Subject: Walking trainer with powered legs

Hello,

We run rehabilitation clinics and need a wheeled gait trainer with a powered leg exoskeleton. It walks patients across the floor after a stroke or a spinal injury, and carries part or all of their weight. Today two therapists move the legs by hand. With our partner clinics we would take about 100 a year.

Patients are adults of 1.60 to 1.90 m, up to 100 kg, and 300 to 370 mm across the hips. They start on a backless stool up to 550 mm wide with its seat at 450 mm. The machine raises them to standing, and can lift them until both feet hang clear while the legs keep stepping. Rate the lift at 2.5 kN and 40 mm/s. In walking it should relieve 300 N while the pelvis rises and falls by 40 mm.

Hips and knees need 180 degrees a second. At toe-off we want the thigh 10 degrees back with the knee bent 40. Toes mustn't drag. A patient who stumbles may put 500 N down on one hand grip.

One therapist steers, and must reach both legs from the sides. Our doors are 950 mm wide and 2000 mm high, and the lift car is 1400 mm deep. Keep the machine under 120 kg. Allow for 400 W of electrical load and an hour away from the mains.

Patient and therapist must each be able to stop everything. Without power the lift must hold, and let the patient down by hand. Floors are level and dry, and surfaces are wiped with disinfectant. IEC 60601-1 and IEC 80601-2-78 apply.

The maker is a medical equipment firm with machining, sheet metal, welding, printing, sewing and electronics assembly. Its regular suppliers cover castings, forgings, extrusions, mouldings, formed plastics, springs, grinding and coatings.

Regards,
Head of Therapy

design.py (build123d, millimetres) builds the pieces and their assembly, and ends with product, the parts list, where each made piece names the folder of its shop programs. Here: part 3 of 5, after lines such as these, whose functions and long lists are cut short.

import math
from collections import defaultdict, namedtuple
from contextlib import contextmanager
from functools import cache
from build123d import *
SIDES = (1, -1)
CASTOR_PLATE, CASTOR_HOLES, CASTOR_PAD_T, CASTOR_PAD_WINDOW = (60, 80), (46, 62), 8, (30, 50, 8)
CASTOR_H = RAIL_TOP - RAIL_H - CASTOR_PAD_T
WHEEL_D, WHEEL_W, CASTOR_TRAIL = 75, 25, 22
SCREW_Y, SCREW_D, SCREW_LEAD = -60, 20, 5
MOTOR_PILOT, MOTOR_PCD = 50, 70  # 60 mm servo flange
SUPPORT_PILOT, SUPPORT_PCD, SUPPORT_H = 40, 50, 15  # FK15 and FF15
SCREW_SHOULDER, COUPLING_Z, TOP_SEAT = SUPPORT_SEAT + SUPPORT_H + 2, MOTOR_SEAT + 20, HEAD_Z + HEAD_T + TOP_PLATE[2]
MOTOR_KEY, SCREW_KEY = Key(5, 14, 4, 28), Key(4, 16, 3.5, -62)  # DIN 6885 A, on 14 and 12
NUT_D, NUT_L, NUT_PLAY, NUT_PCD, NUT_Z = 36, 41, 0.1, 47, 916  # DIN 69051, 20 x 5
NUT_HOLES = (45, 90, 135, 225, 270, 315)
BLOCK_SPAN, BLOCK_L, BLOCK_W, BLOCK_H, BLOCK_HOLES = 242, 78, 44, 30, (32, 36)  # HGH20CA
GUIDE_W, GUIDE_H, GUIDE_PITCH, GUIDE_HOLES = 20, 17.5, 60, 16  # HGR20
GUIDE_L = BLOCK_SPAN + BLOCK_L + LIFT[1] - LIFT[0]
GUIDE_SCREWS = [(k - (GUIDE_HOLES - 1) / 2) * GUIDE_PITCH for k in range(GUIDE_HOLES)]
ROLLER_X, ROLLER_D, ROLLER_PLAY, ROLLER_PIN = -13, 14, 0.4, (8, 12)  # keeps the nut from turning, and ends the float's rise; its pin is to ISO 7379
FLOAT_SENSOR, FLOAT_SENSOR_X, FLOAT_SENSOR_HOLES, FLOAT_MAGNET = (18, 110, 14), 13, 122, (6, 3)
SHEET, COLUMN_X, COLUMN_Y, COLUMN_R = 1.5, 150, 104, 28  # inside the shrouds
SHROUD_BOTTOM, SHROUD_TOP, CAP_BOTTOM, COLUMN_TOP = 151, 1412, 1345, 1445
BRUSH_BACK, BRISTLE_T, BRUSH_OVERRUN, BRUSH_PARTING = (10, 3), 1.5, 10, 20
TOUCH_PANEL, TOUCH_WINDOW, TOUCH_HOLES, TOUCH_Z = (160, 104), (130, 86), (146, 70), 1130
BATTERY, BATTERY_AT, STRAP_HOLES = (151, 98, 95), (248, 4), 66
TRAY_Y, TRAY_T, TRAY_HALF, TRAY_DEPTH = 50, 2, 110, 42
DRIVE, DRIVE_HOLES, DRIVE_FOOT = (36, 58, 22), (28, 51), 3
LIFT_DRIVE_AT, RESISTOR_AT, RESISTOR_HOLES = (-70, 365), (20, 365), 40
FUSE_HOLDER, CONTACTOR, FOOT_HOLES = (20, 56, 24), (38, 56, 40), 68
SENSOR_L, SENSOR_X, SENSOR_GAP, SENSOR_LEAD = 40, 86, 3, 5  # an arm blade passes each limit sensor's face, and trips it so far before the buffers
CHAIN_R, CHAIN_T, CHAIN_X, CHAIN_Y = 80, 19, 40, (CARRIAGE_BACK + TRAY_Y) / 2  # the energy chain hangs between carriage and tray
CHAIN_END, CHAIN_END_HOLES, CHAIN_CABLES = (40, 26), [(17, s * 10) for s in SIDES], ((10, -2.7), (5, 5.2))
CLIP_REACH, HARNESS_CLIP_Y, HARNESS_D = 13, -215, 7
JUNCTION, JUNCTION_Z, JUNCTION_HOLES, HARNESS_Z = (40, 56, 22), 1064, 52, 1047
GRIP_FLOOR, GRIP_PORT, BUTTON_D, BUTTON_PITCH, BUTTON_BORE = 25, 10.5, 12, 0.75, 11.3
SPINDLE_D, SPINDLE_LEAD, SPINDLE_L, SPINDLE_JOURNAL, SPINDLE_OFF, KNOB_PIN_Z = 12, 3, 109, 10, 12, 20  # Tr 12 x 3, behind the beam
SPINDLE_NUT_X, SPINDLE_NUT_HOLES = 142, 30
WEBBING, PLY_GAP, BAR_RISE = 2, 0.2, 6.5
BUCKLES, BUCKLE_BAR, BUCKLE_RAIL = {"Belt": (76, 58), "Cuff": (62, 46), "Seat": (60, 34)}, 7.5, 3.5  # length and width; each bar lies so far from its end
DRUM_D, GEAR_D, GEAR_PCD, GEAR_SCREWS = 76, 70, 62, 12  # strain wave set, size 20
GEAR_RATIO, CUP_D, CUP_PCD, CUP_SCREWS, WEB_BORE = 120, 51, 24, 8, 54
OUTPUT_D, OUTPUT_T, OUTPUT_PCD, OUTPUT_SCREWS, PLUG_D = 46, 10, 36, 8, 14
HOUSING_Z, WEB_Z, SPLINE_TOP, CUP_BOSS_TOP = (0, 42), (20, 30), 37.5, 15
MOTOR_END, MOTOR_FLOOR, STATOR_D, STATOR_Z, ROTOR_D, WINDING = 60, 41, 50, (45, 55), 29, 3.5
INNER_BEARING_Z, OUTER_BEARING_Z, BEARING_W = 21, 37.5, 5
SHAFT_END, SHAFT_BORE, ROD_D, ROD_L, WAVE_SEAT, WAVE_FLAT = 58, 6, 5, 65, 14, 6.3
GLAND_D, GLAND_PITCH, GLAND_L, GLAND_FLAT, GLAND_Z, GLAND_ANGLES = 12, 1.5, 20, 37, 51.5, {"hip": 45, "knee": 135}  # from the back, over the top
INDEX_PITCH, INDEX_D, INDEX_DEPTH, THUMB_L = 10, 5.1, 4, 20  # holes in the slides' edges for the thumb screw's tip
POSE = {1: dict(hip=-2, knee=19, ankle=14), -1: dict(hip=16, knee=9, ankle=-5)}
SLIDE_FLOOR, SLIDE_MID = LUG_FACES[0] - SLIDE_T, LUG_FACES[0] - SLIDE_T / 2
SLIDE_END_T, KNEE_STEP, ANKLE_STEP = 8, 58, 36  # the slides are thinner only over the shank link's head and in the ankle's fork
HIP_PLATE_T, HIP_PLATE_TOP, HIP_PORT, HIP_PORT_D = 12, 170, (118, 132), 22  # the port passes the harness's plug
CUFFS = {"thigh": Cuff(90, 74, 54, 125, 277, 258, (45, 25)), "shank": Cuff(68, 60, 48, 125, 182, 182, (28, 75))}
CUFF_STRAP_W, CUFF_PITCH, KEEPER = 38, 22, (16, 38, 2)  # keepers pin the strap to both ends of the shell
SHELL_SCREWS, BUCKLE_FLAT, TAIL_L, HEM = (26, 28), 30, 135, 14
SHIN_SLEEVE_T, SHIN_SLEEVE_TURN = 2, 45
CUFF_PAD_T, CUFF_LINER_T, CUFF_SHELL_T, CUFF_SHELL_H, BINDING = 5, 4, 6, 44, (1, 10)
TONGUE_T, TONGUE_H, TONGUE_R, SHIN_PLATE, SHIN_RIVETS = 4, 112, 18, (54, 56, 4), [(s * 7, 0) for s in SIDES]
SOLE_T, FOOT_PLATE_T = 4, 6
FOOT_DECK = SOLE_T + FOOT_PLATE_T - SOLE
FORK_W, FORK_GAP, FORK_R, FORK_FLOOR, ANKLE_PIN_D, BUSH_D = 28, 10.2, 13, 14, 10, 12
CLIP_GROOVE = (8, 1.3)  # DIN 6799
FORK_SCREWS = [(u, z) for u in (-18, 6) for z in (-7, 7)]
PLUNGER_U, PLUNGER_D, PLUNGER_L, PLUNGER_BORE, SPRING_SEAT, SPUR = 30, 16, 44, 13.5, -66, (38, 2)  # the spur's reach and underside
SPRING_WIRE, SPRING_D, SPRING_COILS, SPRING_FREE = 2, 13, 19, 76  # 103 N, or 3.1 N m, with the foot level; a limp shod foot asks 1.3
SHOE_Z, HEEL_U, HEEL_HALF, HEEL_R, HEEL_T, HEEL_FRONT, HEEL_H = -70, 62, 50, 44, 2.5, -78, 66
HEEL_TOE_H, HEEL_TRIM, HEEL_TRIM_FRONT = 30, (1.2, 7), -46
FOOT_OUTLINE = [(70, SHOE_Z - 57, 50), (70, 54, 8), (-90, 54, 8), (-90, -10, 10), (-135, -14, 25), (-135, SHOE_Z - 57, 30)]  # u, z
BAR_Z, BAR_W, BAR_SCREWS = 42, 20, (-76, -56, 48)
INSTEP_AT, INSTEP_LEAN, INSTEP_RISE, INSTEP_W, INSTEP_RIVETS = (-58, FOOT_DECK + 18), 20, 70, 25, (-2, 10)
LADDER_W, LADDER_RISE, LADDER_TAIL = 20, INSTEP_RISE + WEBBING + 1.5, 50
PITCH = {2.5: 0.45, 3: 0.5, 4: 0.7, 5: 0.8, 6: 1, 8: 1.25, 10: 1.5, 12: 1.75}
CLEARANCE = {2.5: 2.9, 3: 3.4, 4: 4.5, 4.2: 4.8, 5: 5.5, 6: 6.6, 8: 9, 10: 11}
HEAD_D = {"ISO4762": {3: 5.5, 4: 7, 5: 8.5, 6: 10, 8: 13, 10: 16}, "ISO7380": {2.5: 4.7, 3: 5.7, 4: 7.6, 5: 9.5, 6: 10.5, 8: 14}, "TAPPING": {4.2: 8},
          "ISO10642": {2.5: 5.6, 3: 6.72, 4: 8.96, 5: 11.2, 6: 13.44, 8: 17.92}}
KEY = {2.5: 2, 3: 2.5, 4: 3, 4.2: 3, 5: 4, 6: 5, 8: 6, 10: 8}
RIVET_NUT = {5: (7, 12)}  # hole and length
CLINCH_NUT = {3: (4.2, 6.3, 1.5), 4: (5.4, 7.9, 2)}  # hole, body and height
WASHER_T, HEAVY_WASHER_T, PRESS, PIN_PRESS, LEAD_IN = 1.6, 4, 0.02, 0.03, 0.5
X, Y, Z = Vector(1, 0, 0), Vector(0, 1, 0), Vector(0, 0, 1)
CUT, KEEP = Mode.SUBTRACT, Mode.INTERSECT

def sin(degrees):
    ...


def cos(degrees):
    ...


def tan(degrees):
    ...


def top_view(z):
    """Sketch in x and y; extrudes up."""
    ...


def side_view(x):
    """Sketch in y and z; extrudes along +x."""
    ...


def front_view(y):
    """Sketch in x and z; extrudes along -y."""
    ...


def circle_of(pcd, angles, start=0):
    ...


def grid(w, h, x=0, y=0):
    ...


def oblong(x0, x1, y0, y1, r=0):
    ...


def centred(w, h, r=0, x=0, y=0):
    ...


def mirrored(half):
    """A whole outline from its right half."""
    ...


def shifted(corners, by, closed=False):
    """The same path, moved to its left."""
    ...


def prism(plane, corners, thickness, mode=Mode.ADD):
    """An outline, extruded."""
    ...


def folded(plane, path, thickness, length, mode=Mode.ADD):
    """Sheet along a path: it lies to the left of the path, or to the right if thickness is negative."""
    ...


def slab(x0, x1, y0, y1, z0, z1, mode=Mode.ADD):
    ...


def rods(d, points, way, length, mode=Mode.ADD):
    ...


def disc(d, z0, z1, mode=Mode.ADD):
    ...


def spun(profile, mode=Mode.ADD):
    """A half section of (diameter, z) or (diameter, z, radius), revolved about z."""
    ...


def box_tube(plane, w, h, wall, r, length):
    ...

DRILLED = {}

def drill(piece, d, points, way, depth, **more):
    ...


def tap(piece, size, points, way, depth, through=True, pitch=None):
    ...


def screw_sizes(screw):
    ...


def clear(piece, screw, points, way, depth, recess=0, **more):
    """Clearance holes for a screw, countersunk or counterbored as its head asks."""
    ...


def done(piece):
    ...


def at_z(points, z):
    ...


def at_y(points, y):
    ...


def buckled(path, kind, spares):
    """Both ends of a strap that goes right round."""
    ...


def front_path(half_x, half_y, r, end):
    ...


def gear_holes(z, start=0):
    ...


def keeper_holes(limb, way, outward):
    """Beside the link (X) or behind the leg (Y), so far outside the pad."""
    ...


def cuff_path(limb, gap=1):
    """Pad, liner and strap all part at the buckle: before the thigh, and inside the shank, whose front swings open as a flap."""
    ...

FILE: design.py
@cache
def make_cuff_strap(limb):
    """Goes right round the leg, and is sewn to the pad at the link only, so that it draws the pad in."""
    c = CUFFS[limb]
    with BuildPart() as p:
        folded(top_view(-CUFF_STRAP_W / 2), buckled(cuff_path(limb, 0), "Cuff", c.spares), -WEBBING, CUFF_STRAP_W)
        for way in (X, Y):
            drill(p, CLEARANCE[5], keeper_holes(limb, way, 0), way, WEBBING)
        if limb == "shank":
            drill(p, 4.2, at_y(SHIN_RIVETS, -c.depth), -Y, WEBBING)
    return done(p)


@cache
def make_strap_tail():  # the thigh strap's spare length beyond the buckle's adjuster, as a piece of its own
    with BuildPart() as p:
        prism(front_view(0), oblong(-CUFF_STRAP_W / 2, CUFF_STRAP_W / 2, -TAIL_L, 0, 3), WEBBING)
    return done(p)


@cache
def make_tail_hem():  # the tail's end, turned over and sewn down so that it can't leave the adjuster, as a piece of its own
    with BuildPart() as p:
        prism(front_view(0), oblong(-CUFF_STRAP_W / 2, CUFF_STRAP_W / 2, 0, HEM, 3), WEBBING)
    return done(p)


@cache
def make_shin_sleeve():
    """The strap runs under it across the shin. Its edges, which are sewn down on the pad, are drawn flat"""
    c = CUFFS["shank"]
    height, turn = c.height - 2 * BINDING[1], SHIN_SLEEVE_TURN
    half = lambda r: [(c.width - r + r * tan(turn / 2), -c.depth, r), (c.width - r + r * sin(turn) + cos(turn), r - c.depth - r * cos(turn) + sin(turn))]
    with BuildPart() as p:
        folded(top_view(-height / 2), shifted(mirrored(half(c.depth - BUCKLE_FLAT))[2:] + half(c.radius), -WEBBING), -SHIN_SLEEVE_T, height)
        drill(p, 4.2, at_y(SHIN_RIVETS, -c.depth - WEBBING), -Y, SHIN_SLEEVE_T)
    return done(p)


@cache
def make_shin_tongue():
    c = CUFFS["shank"]
    x, y, r = (size - CUFF_PAD_T - CUFF_LINER_T for size in (c.width, c.depth, c.radius))
    with BuildPart() as p:
        folded(top_view(0), front_path(x, y, r, r - y + TONGUE_R + 1), TONGUE_T, TONGUE_H)
        fillet(p.edges().filter_by(Axis.X).group_by(Axis.Z)[-1].group_by(Axis.Y)[-1], TONGUE_R)
    return done(p)


@cache
def make_shin_plate():
    with BuildPart() as p:
        prism(front_view(0), centred(*SHIN_PLATE[:2], 4), SHIN_PLATE[2])
        drill(p, 4.2, at_y(SHIN_RIVETS, 0), -Y, SHIN_PLATE[2])
    return done(p)


# ======================================================================== feet
@cache
def make_ankle_fork():
    back = PLUNGER_U + PLUNGER_D / 2 + 4
    with BuildPart() as p:
        prism(top_view(-FORK_W / 2), [(-26, FOOT_DECK), (back, FOOT_DECK), (back, -FORK_FLOOR, 2), (FORK_R, -FORK_FLOOR, 5.5), (FORK_R, FORK_R, FORK_R), (-FORK_R, FORK_R, FORK_R), (-FORK_R, -FORK_FLOOR, 5.5), (-26, -FORK_FLOOR, 2)], FORK_W)
        slab(-30, 30, -FORK_FLOOR, FORK_R, -FORK_GAP / 2, FORK_GAP / 2, CUT)
        drill(p, ANKLE_PIN_D, [(0, 0, FORK_W / 2)], -Z, FORK_W, reamed=True)
        drill(p, 22, [(-4, -39, FORK_W / 2)], -Z, FORK_W)
        drill(p, PLUNGER_D, [(PLUNGER_U, -FORK_FLOOR, 0)], -Y, -FORK_FLOOR - SPRING_SEAT, through=False, flat=True)
        tap(p, 5, at_y(FORK_SCREWS, FOOT_DECK), Y, 12, through=False)
    return done(p)


@cache
def make_ankle_pin():
    d, end, (root, width) = ANKLE_PIN_D - 0.04, -FORK_W - 0.1, CLIP_GROOVE
    with BuildPart() as p:
        spun([(0, 2.5), (13, 2.5), (14, 2), (14, 0), (d, 0), (d, end), (root, end), (root, end - width), (d, end - width), (d, end - 2.5), (d - 1, end - 3), (0, end - 3)])
    return done(p)


@cache
def make_plunger():
    """A cup over the spring. The origin is the middle of its round nose, where the spring bears."""
    d = PLUNGER_D - 0.1
    end = d / 2 - PLUNGER_L
    with BuildPart() as p:
        spun([(0, d / 2), (d, d / 2, d / 2), (d, end + 0.3), (d - 0.6, end), (PLUNGER_BORE, end), (PLUNGER_BORE, 0), (0, 0)])
    return done(p)


def plunger_v(ankle):
    """Height of the plunger's nose centre where it touches the shank's spur."""
    return (PLUNGER_U * sin(ankle) + SPUR[1] - (PLUNGER_D - 0.1) / 2) / cos(ankle)


def spring_length(side):
    return plunger_v(POSE[side]["ankle"]) - SPRING_SEAT


@cache
def make_ankle_spring(side):
    with BuildPart() as p:
        disc(SPRING_D, 0, spring_length(side))
        disc(SPRING_D - 2 * SPRING_WIRE, 0, spring_length(side), CUT)
    return done(p)


@cache
def make_foot_plate(side):
    under = FOOT_DECK - FOOT_PLATE_T
    with BuildPart() as p:
        prism(front_view(FOOT_DECK), FOOT_OUTLINE, FOOT_PLATE_T)
        if side < 0:
            mirror(about=Plane.YZ, mode=Mode.REPLACE)
        fork = [(side * u, z + SLIDE_MID) for u, z in FORK_SCREWS]
        clear(p, "ISO10642 M5x16", at_y(fork + [(side * u, BAR_Z) for u in BAR_SCREWS], under), Y, FOOT_PLATE_T)
    return done(p)


@cache
def make_sole():
    with BuildPart() as p:
        prism(front_view(SOLE_T / 2), FOOT_OUTLINE, SOLE_T)
    return done(p)


@cache
def make_side_bar():
    deck = FOOT_DECK
    with BuildPart() as p:
        prism(top_view(-BAR_W / 2), [(-86, deck), (-48, deck), (-40, deck + 20, 8), (32, deck + 20, 8), (38, deck), (60, deck), (66, deck + 42, 8), (-86, deck + 42, 12)], BAR_W)
        tap(p, 5, [(u, deck, 0) for u in BAR_SCREWS], Y, 12, through=False)
        drill(p, 10, [(-72, deck + 30, BAR_W / 2)], -Z, BAR_W)
        drill(p, 4.2, [(u, deck + 42, 0) for u in BAR_SCREWS[1:]], -Y, 28)  # the tapping holes run through to the top
    return done(p)

@cache
def make_heel_cup():
    """Stands on z = 0 with the heel toward +x."""
    flat_end = HEEL_U - HEEL_R
    rivets = [(INSTEP_AT[0] - z * sin(INSTEP_LEAN), INSTEP_AT[1] - FOOT_DECK + z * cos(INSTEP_LEAN)) for z in INSTEP_RIVETS]
    with BuildPart() as p:
        folded(top_view(0), [(HEEL_FRONT, -HEEL_HALF), (HEEL_U, -HEEL_HALF, HEEL_R), (HEEL_U, HEEL_HALF, HEEL_R), (HEEL_FRONT, HEEL_HALF)], -HEEL_T, HEEL_H)
        prism(front_view(70), [(flat_end - 2, HEEL_H), (flat_end - 2, HEEL_H + 5), (HEEL_FRONT - 5, HEEL_H + 5), (HEEL_FRONT - 5, 10), (HEEL_FRONT, 10), (HEEL_FRONT, HEEL_TOE_H, 8)], 140, CUT)
        prism(front_view(70), [(-38, 14, 3), (-20, 14, 3), (-20, 38, 3), (-38, 31, 3)], 140, CUT)
        prism(front_view(70), [(-12, 14, 3), (6, 14, 3), (6, 48, 3), (-12, 41, 3)], 140, CUT)
        for s in SIDES:
            drill(p, 4.2, at_y(rivets, s * (HEEL_HALF + HEEL_T)), Y * -s, HEEL_T)
    return done(p)


@cache
def make_instep_strap():
    """The outer half of the arch over the shoe, which carries the ratchet buckle; the origin lies between the arch's two riveted ends."""
    half = HEEL_HALF + HEEL_T
    with BuildPart() as p:
        folded(side_view(-INSTEP_W / 2), [(-half, -10), (-half, INSTEP_RISE, 40), (18, INSTEP_RISE)], WEBBING, INSTEP_W)
        drill(p, 4.2, [(0, -half - WEBBING, z) for z in INSTEP_RIVETS], Y, WEBBING)
    return done(p)


# ======================================================================== bought parts
def hexagon(across, z0, z1, mode=Mode.ADD):
    prism(top_view(z0), circle_of(across / cos(30), 6), z1 - z0, mode)


@cache
def make_screw(screw):
    standard, d, length = screw_sizes(screw)
    head, tip = HEAD_D[standard][d], min(0.12 * d, 0.6)
    shank = [(0, -length), (d - 2 * tip, -length), (d, tip - length)]
    with BuildPart() as p:
        if standard == "ISO4762":
            top = d
            spun([*shank, (d, 0), (head, 0), (head, 0.9 * d), (0.9 * head, top), (0, top)])
        elif standard == "ISO10642":
            top = 0
            spun([*shank, (d, (d - head) / 2), (head, 0), (0, 0)])
        elif standard == "TAPPING":
            top = 0.83 * d
            spun([(0, -length), (0.2 * d, -length), (d, 0.8 * d - length), (d, 0), (head, 0), (head, 0.48 * d), (0.65 * head, top), (0, top)])
        else:
            top = 0.55 * d
            spun([*shank, (d, 0), (head, 0), (head, 0.08 * d), (0.9 * head, 0.22 * d), (0.7 * head, 0.42 * d), (0.45 * head, top), (0, top)])
        hexagon(KEY[d] * (1 if standard == "ISO4762" else 0.75), top - 0.4 * d, top, CUT)
    return done(p)


@cache
def make_ring(bore, outside, z0, z1):
    """Washers, inserts, bearing rings and other plain rings."""
    with BuildPart() as p:
        disc(outside, z0, z1)
        disc(bore, z0, z1, CUT)
    return done(p)


@cache
def make_ball_race(d, parting):
    """The inner ring of a ball bearing with that bore, balls included, or the outer ring with that outside."""
    parting += 0.1 * (d > parting)
    with BuildPart() as p:
        spun([(d, 0), (parting, 0), (parting, 1.5), (parting + 2, BEARING_W / 2), (parting, BEARING_W - 1.5), (parting, BEARING_W), (d, BEARING_W)])
    return done(p)


@cache
def make_dowel(d, length):
    with BuildPart() as p:
        spun([(0, 0), (0.8 * d, 0), (d, 0.1 * d), (d, length - 0.1 * d), (0.8 * d, length), (0, length)])
    return done(p)


@cache
def make_shoulder_screw():
    """The origin is the shoulder; the thread points down."""
    d, length = ROLLER_PIN
    with BuildPart() as p:
        spun([(0, -11), (5, -11), (6, -10.5), (6, 0), (d, 0), (d, length), (13, length), (13, length + 5.5), (0, length + 5.5)])
        hexagon(4, length + 2.5, length + 5.5, CUT)
    return done(p)


@cache
def make_strip_brush(slot_w, bottom, plate_t, low, top):
    """Shuts one half of a slot, whose middle lies at x = 0. The bristles are drawn as a sheet, parted round what passes between low and top"""
    root, start, (back_w, back_t) = slot_w / 2 + 3, bottom - BRUSH_OVERRUN, BRUSH_BACK
    parting = [(0.1, top + BRUSH_PARTING), (plate_t / 2 + 0.3, top), (plate_t / 2 + 0.3, low), (0.1, low - BRUSH_PARTING)]
    with BuildPart() as p:
        slab(root, root + back_w, -back_t / 2, back_t / 2, start, CAP_BOTTOM)
        prism(front_view(BRISTLE_T / 2), [(0.1, start), (root, start), (root, CAP_BOTTOM), (0.1, CAP_BOTTOM), *parting], BRISTLE_T)
    return done(p)


@cache
def make_chain_end():
    """The energy chain's end link, along y, with its foot and a clamp for each cable."""
    (length, width), middle = CHAIN_END, TRAY_Y - CHAIN_Y
    with BuildPart() as p:
        prism(top_view(0), centred(CHAIN_T, length, 3), middle + width / 2)
        prism(top_view(0), oblong(0, CHAIN_END_HOLES[0][0] + 6, 3 - length / 2, length / 2 - 3, 3), DRIVE_FOOT)
        for d, aside in CHAIN_CABLES:
            rods(d + 0.1, [(aside, -length / 2, middle)], Y, length, CUT)
        clear(p, "ISO7380 M4x10", at_z(CHAIN_END_HOLES, DRIVE_FOOT), -Z, DRIVE_FOOT)
    return done(p)


@cache
def make_nut(d, across, height):
    with BuildPart() as p:
        hexagon(across, 0, height)
        disc(d, 0, height, CUT)
    return done(p)


@cache
def make_tube_plug(w, h, wall, r):
    """Its flange stands on z = 0."""
    with BuildPart() as p:
        prism(top_view(0), centred(w, h, r), 3)
        box_tube(top_view(-8), w - 2 * wall, h - 2 * wall, 1.5, 2, 8)
    return done(p)


@cache
def make_castor_plate():
    with BuildPart() as p:
        prism(top_view(-3), centred(*CASTOR_PLATE, 6), 3)
        spun([(0, -3), (52, -3), (52, -11), (12, -11), (12, -17), (22, -17), (22, -20), (0, -20)])
        clear(p, "ISO7380 M6x10", at_z(grid(*CASTOR_HOLES), -3), Z, 3)
    return done(p)


@cache
def make_castor_fork(braked):
    axle, inside = WHEEL_D / 2 - CASTOR_H, WHEEL_W / 2 + 1.5
    with BuildPart() as p:
        spun([(12.1, -11.05), (54, -11.05), (58, -14), (58, -24), (53, -24), (53, -16.95), (12.1, -16.95)])
        for x in (inside, -inside - 2.5):
            prism(side_view(x), [(-24, -17), (24, -17), (CASTOR_TRAIL + 14, -40, 30), (CASTOR_TRAIL + 11, axle - 12, 9), (CASTOR_TRAIL - 12, axle - 12, 12), (-22, -40, 30)], 2.5)
        rods(8, [(-inside, CASTOR_TRAIL, axle)], X, 2 * inside)
        for s in SIDES:
            rods(13, [(s * (inside + 2.5), CASTOR_TRAIL, axle)], X * s, 4)
            rods(14, [(s * inside, CASTOR_TRAIL, axle)], X * -s, 1.4)
        if braked:
            folded(side_view(-inside), [(24, -22), (52, -22, 8), (66, -44, 8), (86, -44)], 2.5, 2 * inside)
    return done(p)


@cache
def make_castor_wheel():
    half = WHEEL_W / 2
    side = [(8.1, half), (22, half), (26, half - 3), (50, half - 3), (54, half), (WHEEL_D, half, 9)]
    with BuildPart() as p:
        spun(side + [(c[0], -c[1], *c[2:]) for c in reversed(side)])
    return done(p)


def guide_section(play):
    half = GUIDE_W / 2 + play
    return mirrored([(half, -play), (half, 6), (half - 2, 8), (half - 2, 11), (half, 13), (half, GUIDE_H + play)])


@cache
def make_guide_rail():
    with BuildPart() as p:
        prism(top_view(-GUIDE_L / 2), guide_section(0), GUIDE_L)
        drill(p, 6, [(0, GUIDE_H, z) for z in GUIDE_SCREWS], -Y, GUIDE_H, recess=(9.5, 8.5), screw="ISO4762 M5x16")
    return done(p)


@cache
def make_guide_block():
    with BuildPart() as p:
        slab(-BLOCK_W / 2, BLOCK_W / 2, 4.6, BLOCK_H, -25, 25)
        slab(1 - BLOCK_W / 2, BLOCK_W / 2 - 1, 4.6, BLOCK_H - 1, -BLOCK_L / 2, BLOCK_L / 2)
        prism(top_view(-BLOCK_L / 2), guide_section(0.03), BLOCK_L, CUT)
        tap(p, 5, at_y(grid(*BLOCK_HOLES), BLOCK_H), -Y, 7, through=False)
    return done(p)


@cache
def make_stud_part(d, height, thread, stud):
    """A rubber buffer on its stud."""
    with BuildPart() as p:
        disc(d, 0, height)
        disc(thread, -stud, 0)
    return done(p)


@cache
def make_rivet_nut(d):
    """Flush with the wall at z = 0; drawn without the fold that setting raises"""
    hole, length = RIVET_NUT[d]
    with BuildPart() as p:
        spun([(d + 0.4, 0), (hole, 0), (hole, -length), (d, -length), (d, -4), (d + 0.4, -4)])
    return done(p)


@cache
def make_clinch_nut(d):
    hole, body, height = CLINCH_NUT[d]
    with BuildPart() as p:
        spun([(d, -0.9), (hole, -0.9), (hole, 0), (body, 0), (body, height), (d, height)])
    return done(p)


@cache
def make_grommet(hole, bore, wall):
    """The wall lies between z = 0 and its thickness."""
    lip = hole + 2
    with BuildPart() as p:
        spun([(bore, -1.5), (lip, -1.5, 1), (lip, 0), (hole, 0), (hole, wall), (lip, wall), (lip, wall + 1.5, 1), (bore, wall + 1.5)])
    return done(p)


@cache
def make_blanking_plug():
    with BuildPart() as p:
        spun([(0, 1), (19, 1, 0.8), (19, 0), (15.8, 0), (15.8, -SHEET - 0.1), (17, -SHEET - 0.5), (15, -6), (14, -6), (14, -0.5), (0, -0.5)])
    return done(p)


@cache
def make_lift_motor():
    """Gear, motor, brake and encoder hang below the flange at z = 0."""
    with BuildPart() as p:
        prism(top_view(-13), centred(62, 62, 5), 13)
        disc(60, -58, -13)
        prism(top_view(-160), centred(60, 60, 8), 102)
        disc(54, -182, -160)
        slab(-12, 12, 30, 42, -158, -138)
        disc(MOTOR_PILOT, 0, 3)
        disc(17.1, -20, 3, CUT)
        tap(p, 5, at_z(circle_of(MOTOR_PCD, 4, 45), 0), -Z, 13)
    return done(p)


def key_outline(key, mode):
    prism(side_view(-key.floor - key.size), centred(key.size, key.length, key.size / 2, y=key.z), key.size, mode)


@cache
def make_key(key):
    with BuildPart() as p:
        key_outline(key, Mode.ADD)
    return done(p)


@cache
def make_lift_motor_shaft():
    with BuildPart() as p:
        spun([(0, -19.95), (17, -19.95), (17, 5), (14, 5), (14, 37), (0, 37)])
        key_outline(MOTOR_KEY, CUT)
    return done(p)


@cache
def make_coupling():
    with BuildPart() as p:
        spun([(14, 0), (32, 0), (32, 13), (26, 13), (26, 27), (32, 27), (32, 40), (12, 40), (12, 20), (14, 20)])
        slab(0, 17, -0.6, 0.6, 0, 40, CUT)
        for key, z in ((MOTOR_KEY, 0), (SCREW_KEY, 20)):
            slab(-key.floor - key.size - 0.3, 0, -key.size / 2 - 0.01, key.size / 2 + 0.01, z, z + 20, CUT)
        clamps = [(11.3, z) for z in (6.5, 33.5)]
        clear(p, "ISO4762 M4x12", at_y(clamps, 14), -Y, 13.4, recess=10)
        tap(p, 4, at_y(clamps, -0.6), -Y, 10)
    return done(p)


@cache
def make_ball_screw():
    """The origin is the shoulder that stands on the fixed support."""
    top = TOP_SEAT - 11 - SCREW_SHOULDER
    with BuildPart() as p:
        spun([(0, -72), (12, -72), (12, -48), (15, -48), (15, 0), (SCREW_D, 0), (SCREW_D, top), (15, top), (15, top + 23), (0, top + 23)])
        key_outline(SCREW_KEY, CUT)
        hexagon(8, top + 13, top + 23, CUT)
    return done(p)


@cache
def make_ball_nut():
    with BuildPart() as p:
        disc(58, -10, 0)
        slab(-22, 22, -30, 30, -10, 0, KEEP)
        disc(NUT_D, 0, NUT_L)
        disc(32, -32, -10)  # safety nut
        disc(SCREW_D + 0.1, -32, NUT_L, CUT)
        clear(p, "ISO4762 M6x20", at_z(circle_of(NUT_PCD, NUT_HOLES), -10), Z, 10)
    return done(p)


@cache
def make_support(flange, pilot):
    with BuildPart() as p:
        disc(63, 0, flange)
        slab(-26, 26, -26, 26, 0, flange, KEEP)
        disc(SUPPORT_PILOT, -pilot, 0)
        disc(24.1, -pilot, flange, CUT)
        disc(30.1, 1.95 - pilot, flange - 1.95, CUT)
        clear(p, f"ISO4762 M5x{16 if flange < 12 else 25}", at_z(circle_of(SUPPORT_PCD, 4, 45), flange), -Z, flange)
    return done(p)


@cache
def make_support_race(flange, pilot):
    with BuildPart() as p:
        disc(24, -pilot - 2, flange + 2)
        disc(30, 2 - pilot, flange - 2)
        disc(15, -pilot - 2, flange + 2, CUT)
    return done(p)


@cache
def make_limit_sensor():
    """Its sensing face lies at z = 0."""
    with BuildPart() as p:
        disc(12, 0, SENSOR_L)
    return done(p)


@cache
def make_battery():
    with BuildPart() as p:
        prism(top_view(0), centred(*BATTERY[:2], 5), BATTERY[2])
        fillet(p.edges().group_by(Axis.Z)[-1], 3)
        for s in SIDES:
            slab(-62, -50, s * 30 - 6, s * 30 + 6, BATTERY[2], BATTERY[2] + 10)
    return done(p)


@cache
def make_servo_drive():
    w, length, h = DRIVE
    with BuildPart() as p:
        prism(top_view(0), centred(w, length, 2), DRIVE_FOOT)
        slab(-w / 2, w / 2, -22, 22, DRIVE_FOOT, h)
        for s in SIDES:  # keyed sockets
            slab(-9, 9, s * 22, s * 28, 8, 18)
        clear(p, "ISO7380 M3x8", at_z(grid(*DRIVE_HOLES), DRIVE_FOOT), -Z, DRIVE_FOOT)
    return done(p)


@cache
def make_braking_resistor():
    with BuildPart() as p:
        slab(-14, 14, -25, 25, 0, DRIVE_FOOT)
        prism(front_view(15), [(-8, 0), (8, 0), (8, 16, 3), (-8, 16, 3)], 30)
        clear(p, "ISO7380 M3x8", [(0, s * RESISTOR_HOLES / 2, DRIVE_FOOT) for s in SIDES], -Z, DRIVE_FOOT)
    return done(p)


@cache
def make_cable_clip(d):
    """For a cable along y, 3 above the underside of its foot."""
    eye = [(0, -6, d / 2 + 3)]
    with BuildPart() as p:
        rods(d + 4, eye, Y, 12)
        slab(0, CLIP_REACH + 6, -6, 6, 0, 2)
        rods(d + 0.4, eye, Y, 12, CUT)
        clear(p, "ISO7380 M4x6", [(CLIP_REACH, 0, 2)], -Z, 2)
    return done(p)


@cache
def make_junction_box():
    w, length, h = JUNCTION
    with BuildPart() as p:
        prism(top_view(0), centred(w, length, 3), h)
        prism(top_view(0), centred(JUNCTION_HOLES + 9, 14, 3), DRIVE_FOOT)
        clear(p, "ISO7380 M3x8", [(s * JUNCTION_HOLES / 2, 0, DRIVE_FOOT) for s in SIDES], -Z, DRIVE_FOOT)
    return done(p)


@cache
def make_tray_unit(w, length, h):
    """A contactor or a fuse holder on its foot."""
    with BuildPart() as p:
        prism(top_view(0), centred(w, length, 3), h)
        prism(top_view(0), centred(14, FOOT_HOLES + 10, 3), DRIVE_FOOT)
        clear(p, "ISO7380 M3x8", [(0, s * FOOT_HOLES / 2, DRIVE_FOOT) for s in SIDES], -Z, DRIVE_FOOT)
    return done(p)


@cache
def make_float_sensor():
    w, length, h = FLOAT_SENSOR
    with BuildPart() as p:
        prism(top_view(-h), centred(w, length, 2), h + DRIVE_FOOT)
        prism(top_view(0), centred(12, FLOAT_SENSOR_HOLES + 9, 3), DRIVE_FOOT)
        clear(p, "ISO7380 M3x8", [(0, s * FLOAT_SENSOR_HOLES / 2, DRIVE_FOOT) for s in SIDES], -Z, DRIVE_FOOT)
    return done(p)


@cache
def make_touch_panel():
    with BuildPart() as p:
        prism(top_view(0), centred(*TOUCH_PANEL, 6), 9)
        chamfer(p.edges().group_by(Axis.Z)[-1], 2)
        prism(top_view(8), centred(110, 66, 1), 1, CUT)
        prism(top_view(-26), centred(*TOUCH_WINDOW, 2), 26)
        tap(p, 3, at_z(grid(*TOUCH_HOLES), 0), Z, 6, through=False)
    return done(p)


@cache
def make_width_spindle():
    """Its collar bears on the hip plate's inner face, at z = 0."""
    end = KNOB_PIN_Z + 8
    with BuildPart() as p:
        spun([(0, -SPINDLE_L), (SPINDLE_D, -SPINDLE_L), (SPINDLE_D, -4), (18, -4), (18, -0.05), (SPINDLE_JOURNAL, -0.05), (SPINDLE_JOURNAL, end - 1), (SPINDLE_JOURNAL - 2, end), (0, end)])
        drill(p, 3, [(0, SPINDLE_JOURNAL / 2, KNOB_PIN_Z)], -Y, SPINDLE_JOURNAL)
    return done(p)


@cache
def make_width_nut():
    """The face toward -y lies on the pelvis beam."""
    with BuildPart() as p:
        prism(top_view(-12), mirrored([(21, -SPINDLE_OFF), (21, -7), (10, -7), (10, 10, 8)]), 24)
        disc(SPINDLE_D + 0.1, -12, 12, CUT)
        clear(p, "ISO4762 M5x16", [(s * SPINDLE_NUT_HOLES / 2, -7, 0) for s in SIDES], -Y, SPINDLE_OFF - 7)
    return done(p)


@cache
def make_width_knob():
    foot = HIP_PLATE_T + 0.05
    with BuildPart() as p:
        spun([(0, foot), (20, foot), (20, foot + 13), (44, foot + 16), (44, foot + 26, 3), (0, foot + 26)])
        rods(12, at_z(circle_of(50, 7), foot), Z, 26, CUT)
        disc(SPINDLE_JOURNAL + 0.04, foot, KNOB_PIN_Z + 9, CUT)
        drill(p, 3, [(0, 10, KNOB_PIN_Z)], -Y, 20)
    return done(p)


@cache
def make_stop_button():
    with BuildPart() as p:
        spun([(0, -42), (20, -42), (20, -12), (22, -12), (22, 0), (29, 0), (29, 8), (20, 8), (20, 16), (40, 16), (40, 28, 8), (0, 28)])
    return done(p)


@cache
def make_main_switch():
    with BuildPart() as p:
        slab(-9.5, 9.5, -6.35, 6.35, -11, 0)
        slab(-3.9, 3.9, -2.4, 2.4, -17, -11)
        slab(-10.5, 10.5, -7.5, 7.5, 0, 2)
        prism(front_view(5), [(-8, 2), (8, 2), (8, 5), (-8, 3)], 10)
    return done(p)


@cache
def make_charge_socket():
    with BuildPart() as p:
        spun([(0, -13), (6.5, -13), (6.5, -8), (8, -8), (8, 0), (10, 0), (10, 2), (5.6, 2), (5.6, -7), (0, -7)])
    return done(p)


@cache
def make_thumb_button():
    with BuildPart() as p:
        spun([(0, -18), (10, -18), (10, -10), (BUTTON_D, -10), (BUTTON_D, 0), (14, 0), (14, 1.5), (10, 1.5), (10, 8, 2), (0, 8)])
    return done(p)


def buckle_end(length, width, way):
    """Two rails, the round bar that the strap turns about, and the end bar that locks it."""
    mouth, bar, inner = 0.225 * length, length / 2 - BUCKLE_BAR, width / 2 - BUCKLE_RAIL
    room = 2 * WEBBING + PLY_GAP
    prism(top_view(0), [(way * mouth, -width / 2), (way * length / 2, -width / 2, 3), (way * length / 2, width / 2, 3), (way * mouth, width / 2)], BAR_RISE + 0.5)
    slab(way * (bar - room), way * (bar + room), -inner, inner, 0, BAR_RISE + 1, CUT)
    slab(way * bar, way * length / 2, -inner, inner, 0, WEBBING + 2 * PLY_GAP, CUT)
    rods(2 * WEBBING - 0.04, [(way * bar, -inner, BAR_RISE - WEBBING)], Y, 2 * inner)


@cache
def make_buckle(length, width):
    """The socket of a side-release buckle; it lies on the strap at z = 0."""
    mouth = 0.225 * length
    with BuildPart() as p:
        prism(top_view(0), centred(2 * mouth, width), 4.5)
        prism(top_view(4.5), centred(2 * mouth, width - 4, 3), 4)
        buckle_end(length, width, -1)
        slab(2 - mouth, mouth, 4 - width / 2, width / 2 - 4, 1.5, 7, CUT)
        rods(0.3 * length, [(0, s * (width / 2 + 0.15 * length - 6), 0) for s in SIDES], Z, 10, CUT)
    return done(p)


@cache
def make_buckle_tongue(length, width):
    """Three prongs, and the adjuster that the strap is pulled tight through."""
    mouth = 0.225 * length
    with BuildPart() as p:
        buckle_end(length, width, 1)
        for y in (6 - width / 2, 0, width / 2 - 6):
            slab(5 - mouth, mouth, y - 1.8, y + 1.8, 1.6, 4.5)
    return done(p)


@cache
def make_ratchet_buckle():
    foot = INSTEP_RISE + WEBBING
    with BuildPart() as p:
        prism(top_view(foot), oblong(-14, 14, -28, 12, 6), 5.5)
        prism(top_view(foot + 5.5), oblong(-11, 11, -24, 8, 9), 4)
        for y in (-14, -2):
            prism(top_view(foot + 7), centred(14, 6, 2, y=y), 3, CUT)
        slab(-LADDER_W / 2 - 0.2, LADDER_W / 2 + 0.2, -28, 12, LADDER_RISE, LADDER_RISE + WEBBING, CUT)
    return done(p)


@cache
def make_heel_trim():
    """Pushed onto the heel cup's upper edge."""
    (wall, depth), half, back = HEEL_TRIM, HEEL_HALF - HEEL_TRIM[0], HEEL_U - HEEL_TRIM[0]
    edge = [(HEEL_FRONT, HEEL_TOE_H), (HEEL_U - HEEL_R - 2, HEEL_H), (HEEL_U + 10, HEEL_H)]
    with BuildPart() as p:
        folded(top_view(0), [(HEEL_TRIM_FRONT, -half), (back, -half, HEEL_R - wall), (back, half, HEEL_R - wall), (HEEL_TRIM_FRONT, half)], -HEEL_T - 2 * wall, HEEL_H + wall)
        prism(front_view(70), shifted(edge, wall) + shifted(edge, -depth)[::-1], 140, KEEP)
        add(make_heel_cup(), mode=CUT)
    return done(p)


@cache
def make_ladder_strap():
    """The inner half of the arch over the shoe; its teeth aren't drawn"""
    half = HEEL_HALF + HEEL_T
    with BuildPart() as p:
        folded(side_view(-LADDER_W / 2), [(-LADDER_TAIL, LADDER_RISE), (half, LADDER_RISE, 40), (half, -10)], WEBBING, LADDER_W)
        drill(p, 4.2, [(0, half + WEBBING, z) for z in INSTEP_RIVETS], -Y, WEBBING)
    return done(p)


@cache
def make_thumb_screw():
    with BuildPart() as p:
        spun([(0, -THUMB_L), (4, -THUMB_L), (5, 0.5 - THUMB_L), (5, 0), (10, 0), (10, 7), (20, 7), (20, 12, 1), (0, 12)])
    return done(p)


@cache
def make_output_ring():
    with BuildPart() as p:
        spun([(PLUG_D, 0), (OUTPUT_D, 0), (OUTPUT_D, 2.5), (OUTPUT_D + 6, 5.5), (OUTPUT_D, 8.5), (OUTPUT_D, OUTPUT_T), (PLUG_D, OUTPUT_T)])
        tap(p, 5, at_z(circle_of(OUTPUT_PCD, OUTPUT_SCREWS), 0), Z, OUTPUT_T)
        tap(p, 5, at_z(circle_of(CUP_PCD, CUP_SCREWS, 180 / CUP_SCREWS), OUTPUT_T), -Z, OUTPUT_T)
    return done(p)


@cache
def make_bearing_ring():
    bore = OUTPUT_D + 0.1
    with BuildPart() as p:
        spun([(bore, 1), (GEAR_D - 0.03, 1), (GEAR_D - 0.03, WEB_Z[0] - LEAD_IN), (GEAR_D - 1, WEB_Z[0]), (WEB_BORE, WEB_Z[0]), (WEB_BORE, OUTPUT_T), (bore, OUTPUT_T), (bore, 8.5), (bore + 6, 5.5), (bore, 2.5)])
        tap(p, 3, gear_holes(WEB_Z[0]), -Z, 8, through=False)
    return done(p)


@cache
def make_flexspline():
    with BuildPart() as p:
        spun([(PLUG_D + PRESS, OUTPUT_T), (33, OUTPUT_T), (33, 11), (CUP_D, 11, 2), (CUP_D, WEB_Z[1]), (CUP_D + 1.4, WEB_Z[1]), (CUP_D + 1.4, SPLINE_TOP - 0.5), (CUP_D - 1.4, SPLINE_TOP - 0.5),
              (CUP_D - 1.4, 11.8, 1.2), (33, 11.8), (33, CUP_BOSS_TOP), (PLUG_D + PRESS, CUP_BOSS_TOP)])
        clear(p, "ISO4762 M5x12", at_z(circle_of(CUP_PCD, CUP_SCREWS, 180 / CUP_SCREWS), CUP_BOSS_TOP), -Z, CUP_BOSS_TOP - OUTPUT_T)
    return done(p)


@cache
def make_circular_spline():
    with BuildPart() as p:
        spun([(CUP_D + 1.6, WEB_Z[1]), (GEAR_D - 1, WEB_Z[1]), (GEAR_D - 0.03, WEB_Z[1] + LEAD_IN), (GEAR_D - 0.03, SPLINE_TOP), (CUP_D + 1.6, SPLINE_TOP)])
        drill(p, 3.5, gear_holes(SPLINE_TOP), -Z, SPLINE_TOP - WEB_Z[1])
    return done(p)


@cache
def make_wave_generator():
    with BuildPart() as p:
        spun([(WAVE_SEAT + 1, WEB_Z[1]), (23, WEB_Z[1]), (23, 32), (36, 32), (36, WEB_Z[1]), (CUP_D - 1.6, WEB_Z[1]), (CUP_D - 1.6, 36.5), (WAVE_SEAT, 36.5), (WAVE_SEAT, WEB_Z[1] + LEAD_IN)])
        slab(WAVE_FLAT + 0.02, 9, -5, 5, WEB_Z[1] + LEAD_IN, 36.5)
    return done(p)


@cache
def make_stator():
    low, top = STATOR_Z
    with BuildPart() as p:
        spun([(ROTOR_D + 1, low), (33, low), (33, low - WINDING, 2), (47, low - WINDING, 2), (47, low), (STATOR_D - 1, low), (STATOR_D - 0.04, low + LEAD_IN), (STATOR_D - 0.04, top),
              (47, top), (47, top + WINDING, 2), (33, top + WINDING, 2), (33, top), (ROTOR_D + 1, top)])
    return done(p)


@cache
def make_gland():
    with BuildPart() as p:
        spun([(HARNESS_D, -5), (GLAND_D - 1, -5), (GLAND_D, -4.5), (GLAND_D, 5), (14.6, 5), (14.6, GLAND_L, 3), (HARNESS_D, GLAND_L)])
        for low, top in ((0, 3), (6, 13)):
            hexagon(15, low, top)
        disc(HARNESS_D, 0, GLAND_L, CUT)
    return done(p)


@cache
def make_o_ring():
    with BuildPart() as p:
        Torus((67 + 1.5) / 2, 1.5 / 2)
    return done(p)


@cache
def make_flanged_bush():
    with BuildPart() as p:
        spun([(ANKLE_PIN_D + 0.03, 0.1 - SLIDE_END_T / 2), (BUSH_D + 2 * PRESS, 0.1 - SLIDE_END_T / 2), (BUSH_D + 2 * PRESS, 0), (18, 0), (18, 1), (ANKLE_PIN_D + 0.03, 1)])
    return done(p)


@cache
def make_rivet(d, grip):
    head = [(0, 0.6 * d), (1.25 * d, 0.6 * d, 0.9 * d), (1.75 * d, 0), (d, 0)]
    with BuildPart() as p:
        spun(head + [(c[0], -grip - c[1], *c[2:]) for c in reversed(head)])
    return done(p)


@cache
def make_e_clip():
    with BuildPart() as p:
        disc(16, 0, 1)
        disc(8, 0, 1, CUT)
        slab(0, 9, -3.4, 3.4, 0, 1, CUT)
    return done(p)


# ======================================================================== pieces
WHITE, GREY, DARK, BLACK = "#f3f4f1 paint", "#93a6a6 paint", "#59636b paint", "#1d1e22 paint"
ANODISED = "#1d1e22 anodised aluminium"
WHITE_ABS, GREY_ABS, BLACK_ABS = "#f3f4f1 plastic", "#93a6a6 plastic", "#1d1e22 plastic"
STEEL, STRONG_STEEL, AL, AL_SHEET, AL_HARD = "mild steel S235", "structural steel S355", "aluminium 6061-T6", "aluminium 5052-H32", "aluminium 7075-T6"
CLOTH, STRAP_CLOTH = "#26282d fabric", "#3a3e44 fabric"
SCREW_NAMES = {"ISO4762": "Cap screw", "ISO7380": "Button screw", "ISO10642": "Countersunk screw", "TAPPING": "Tapping screw"}
Piece = namedtuple("Piece", "shape entry")


def made(shape, material, finish, **more):
    return Piece(shape, dict(material=material, finish=finish, **more))


def bought(shape, name, finish=None, grams=None, material=None, threads=(), **more):
    """A part with grams isn't in the standard tables, and lists its threads."""
    entry = dict(bought=name, **{k: v for k, v in dict(finish=finish, grams=grams, material=material).items() if v}, **more)
    tapped = [thread(False, r.tap, at, at + r.way * r.depth) for r in DRILLED[id(shape)].holes if r.tap for at in r.points]
    if grams and (tapped or threads):
        entry["threads"] = [*tapped, *threads]
    return Piece(shape, entry)


def thread(male, d, start, end, pitch=None):
    start, end = [(0, 0, p) if isinstance(p, (int, float)) else tuple(p) for p in (start, end)]
    return {"male": male, "d": d, "pitch": pitch or PITCH[d], "from": start, "to": end}
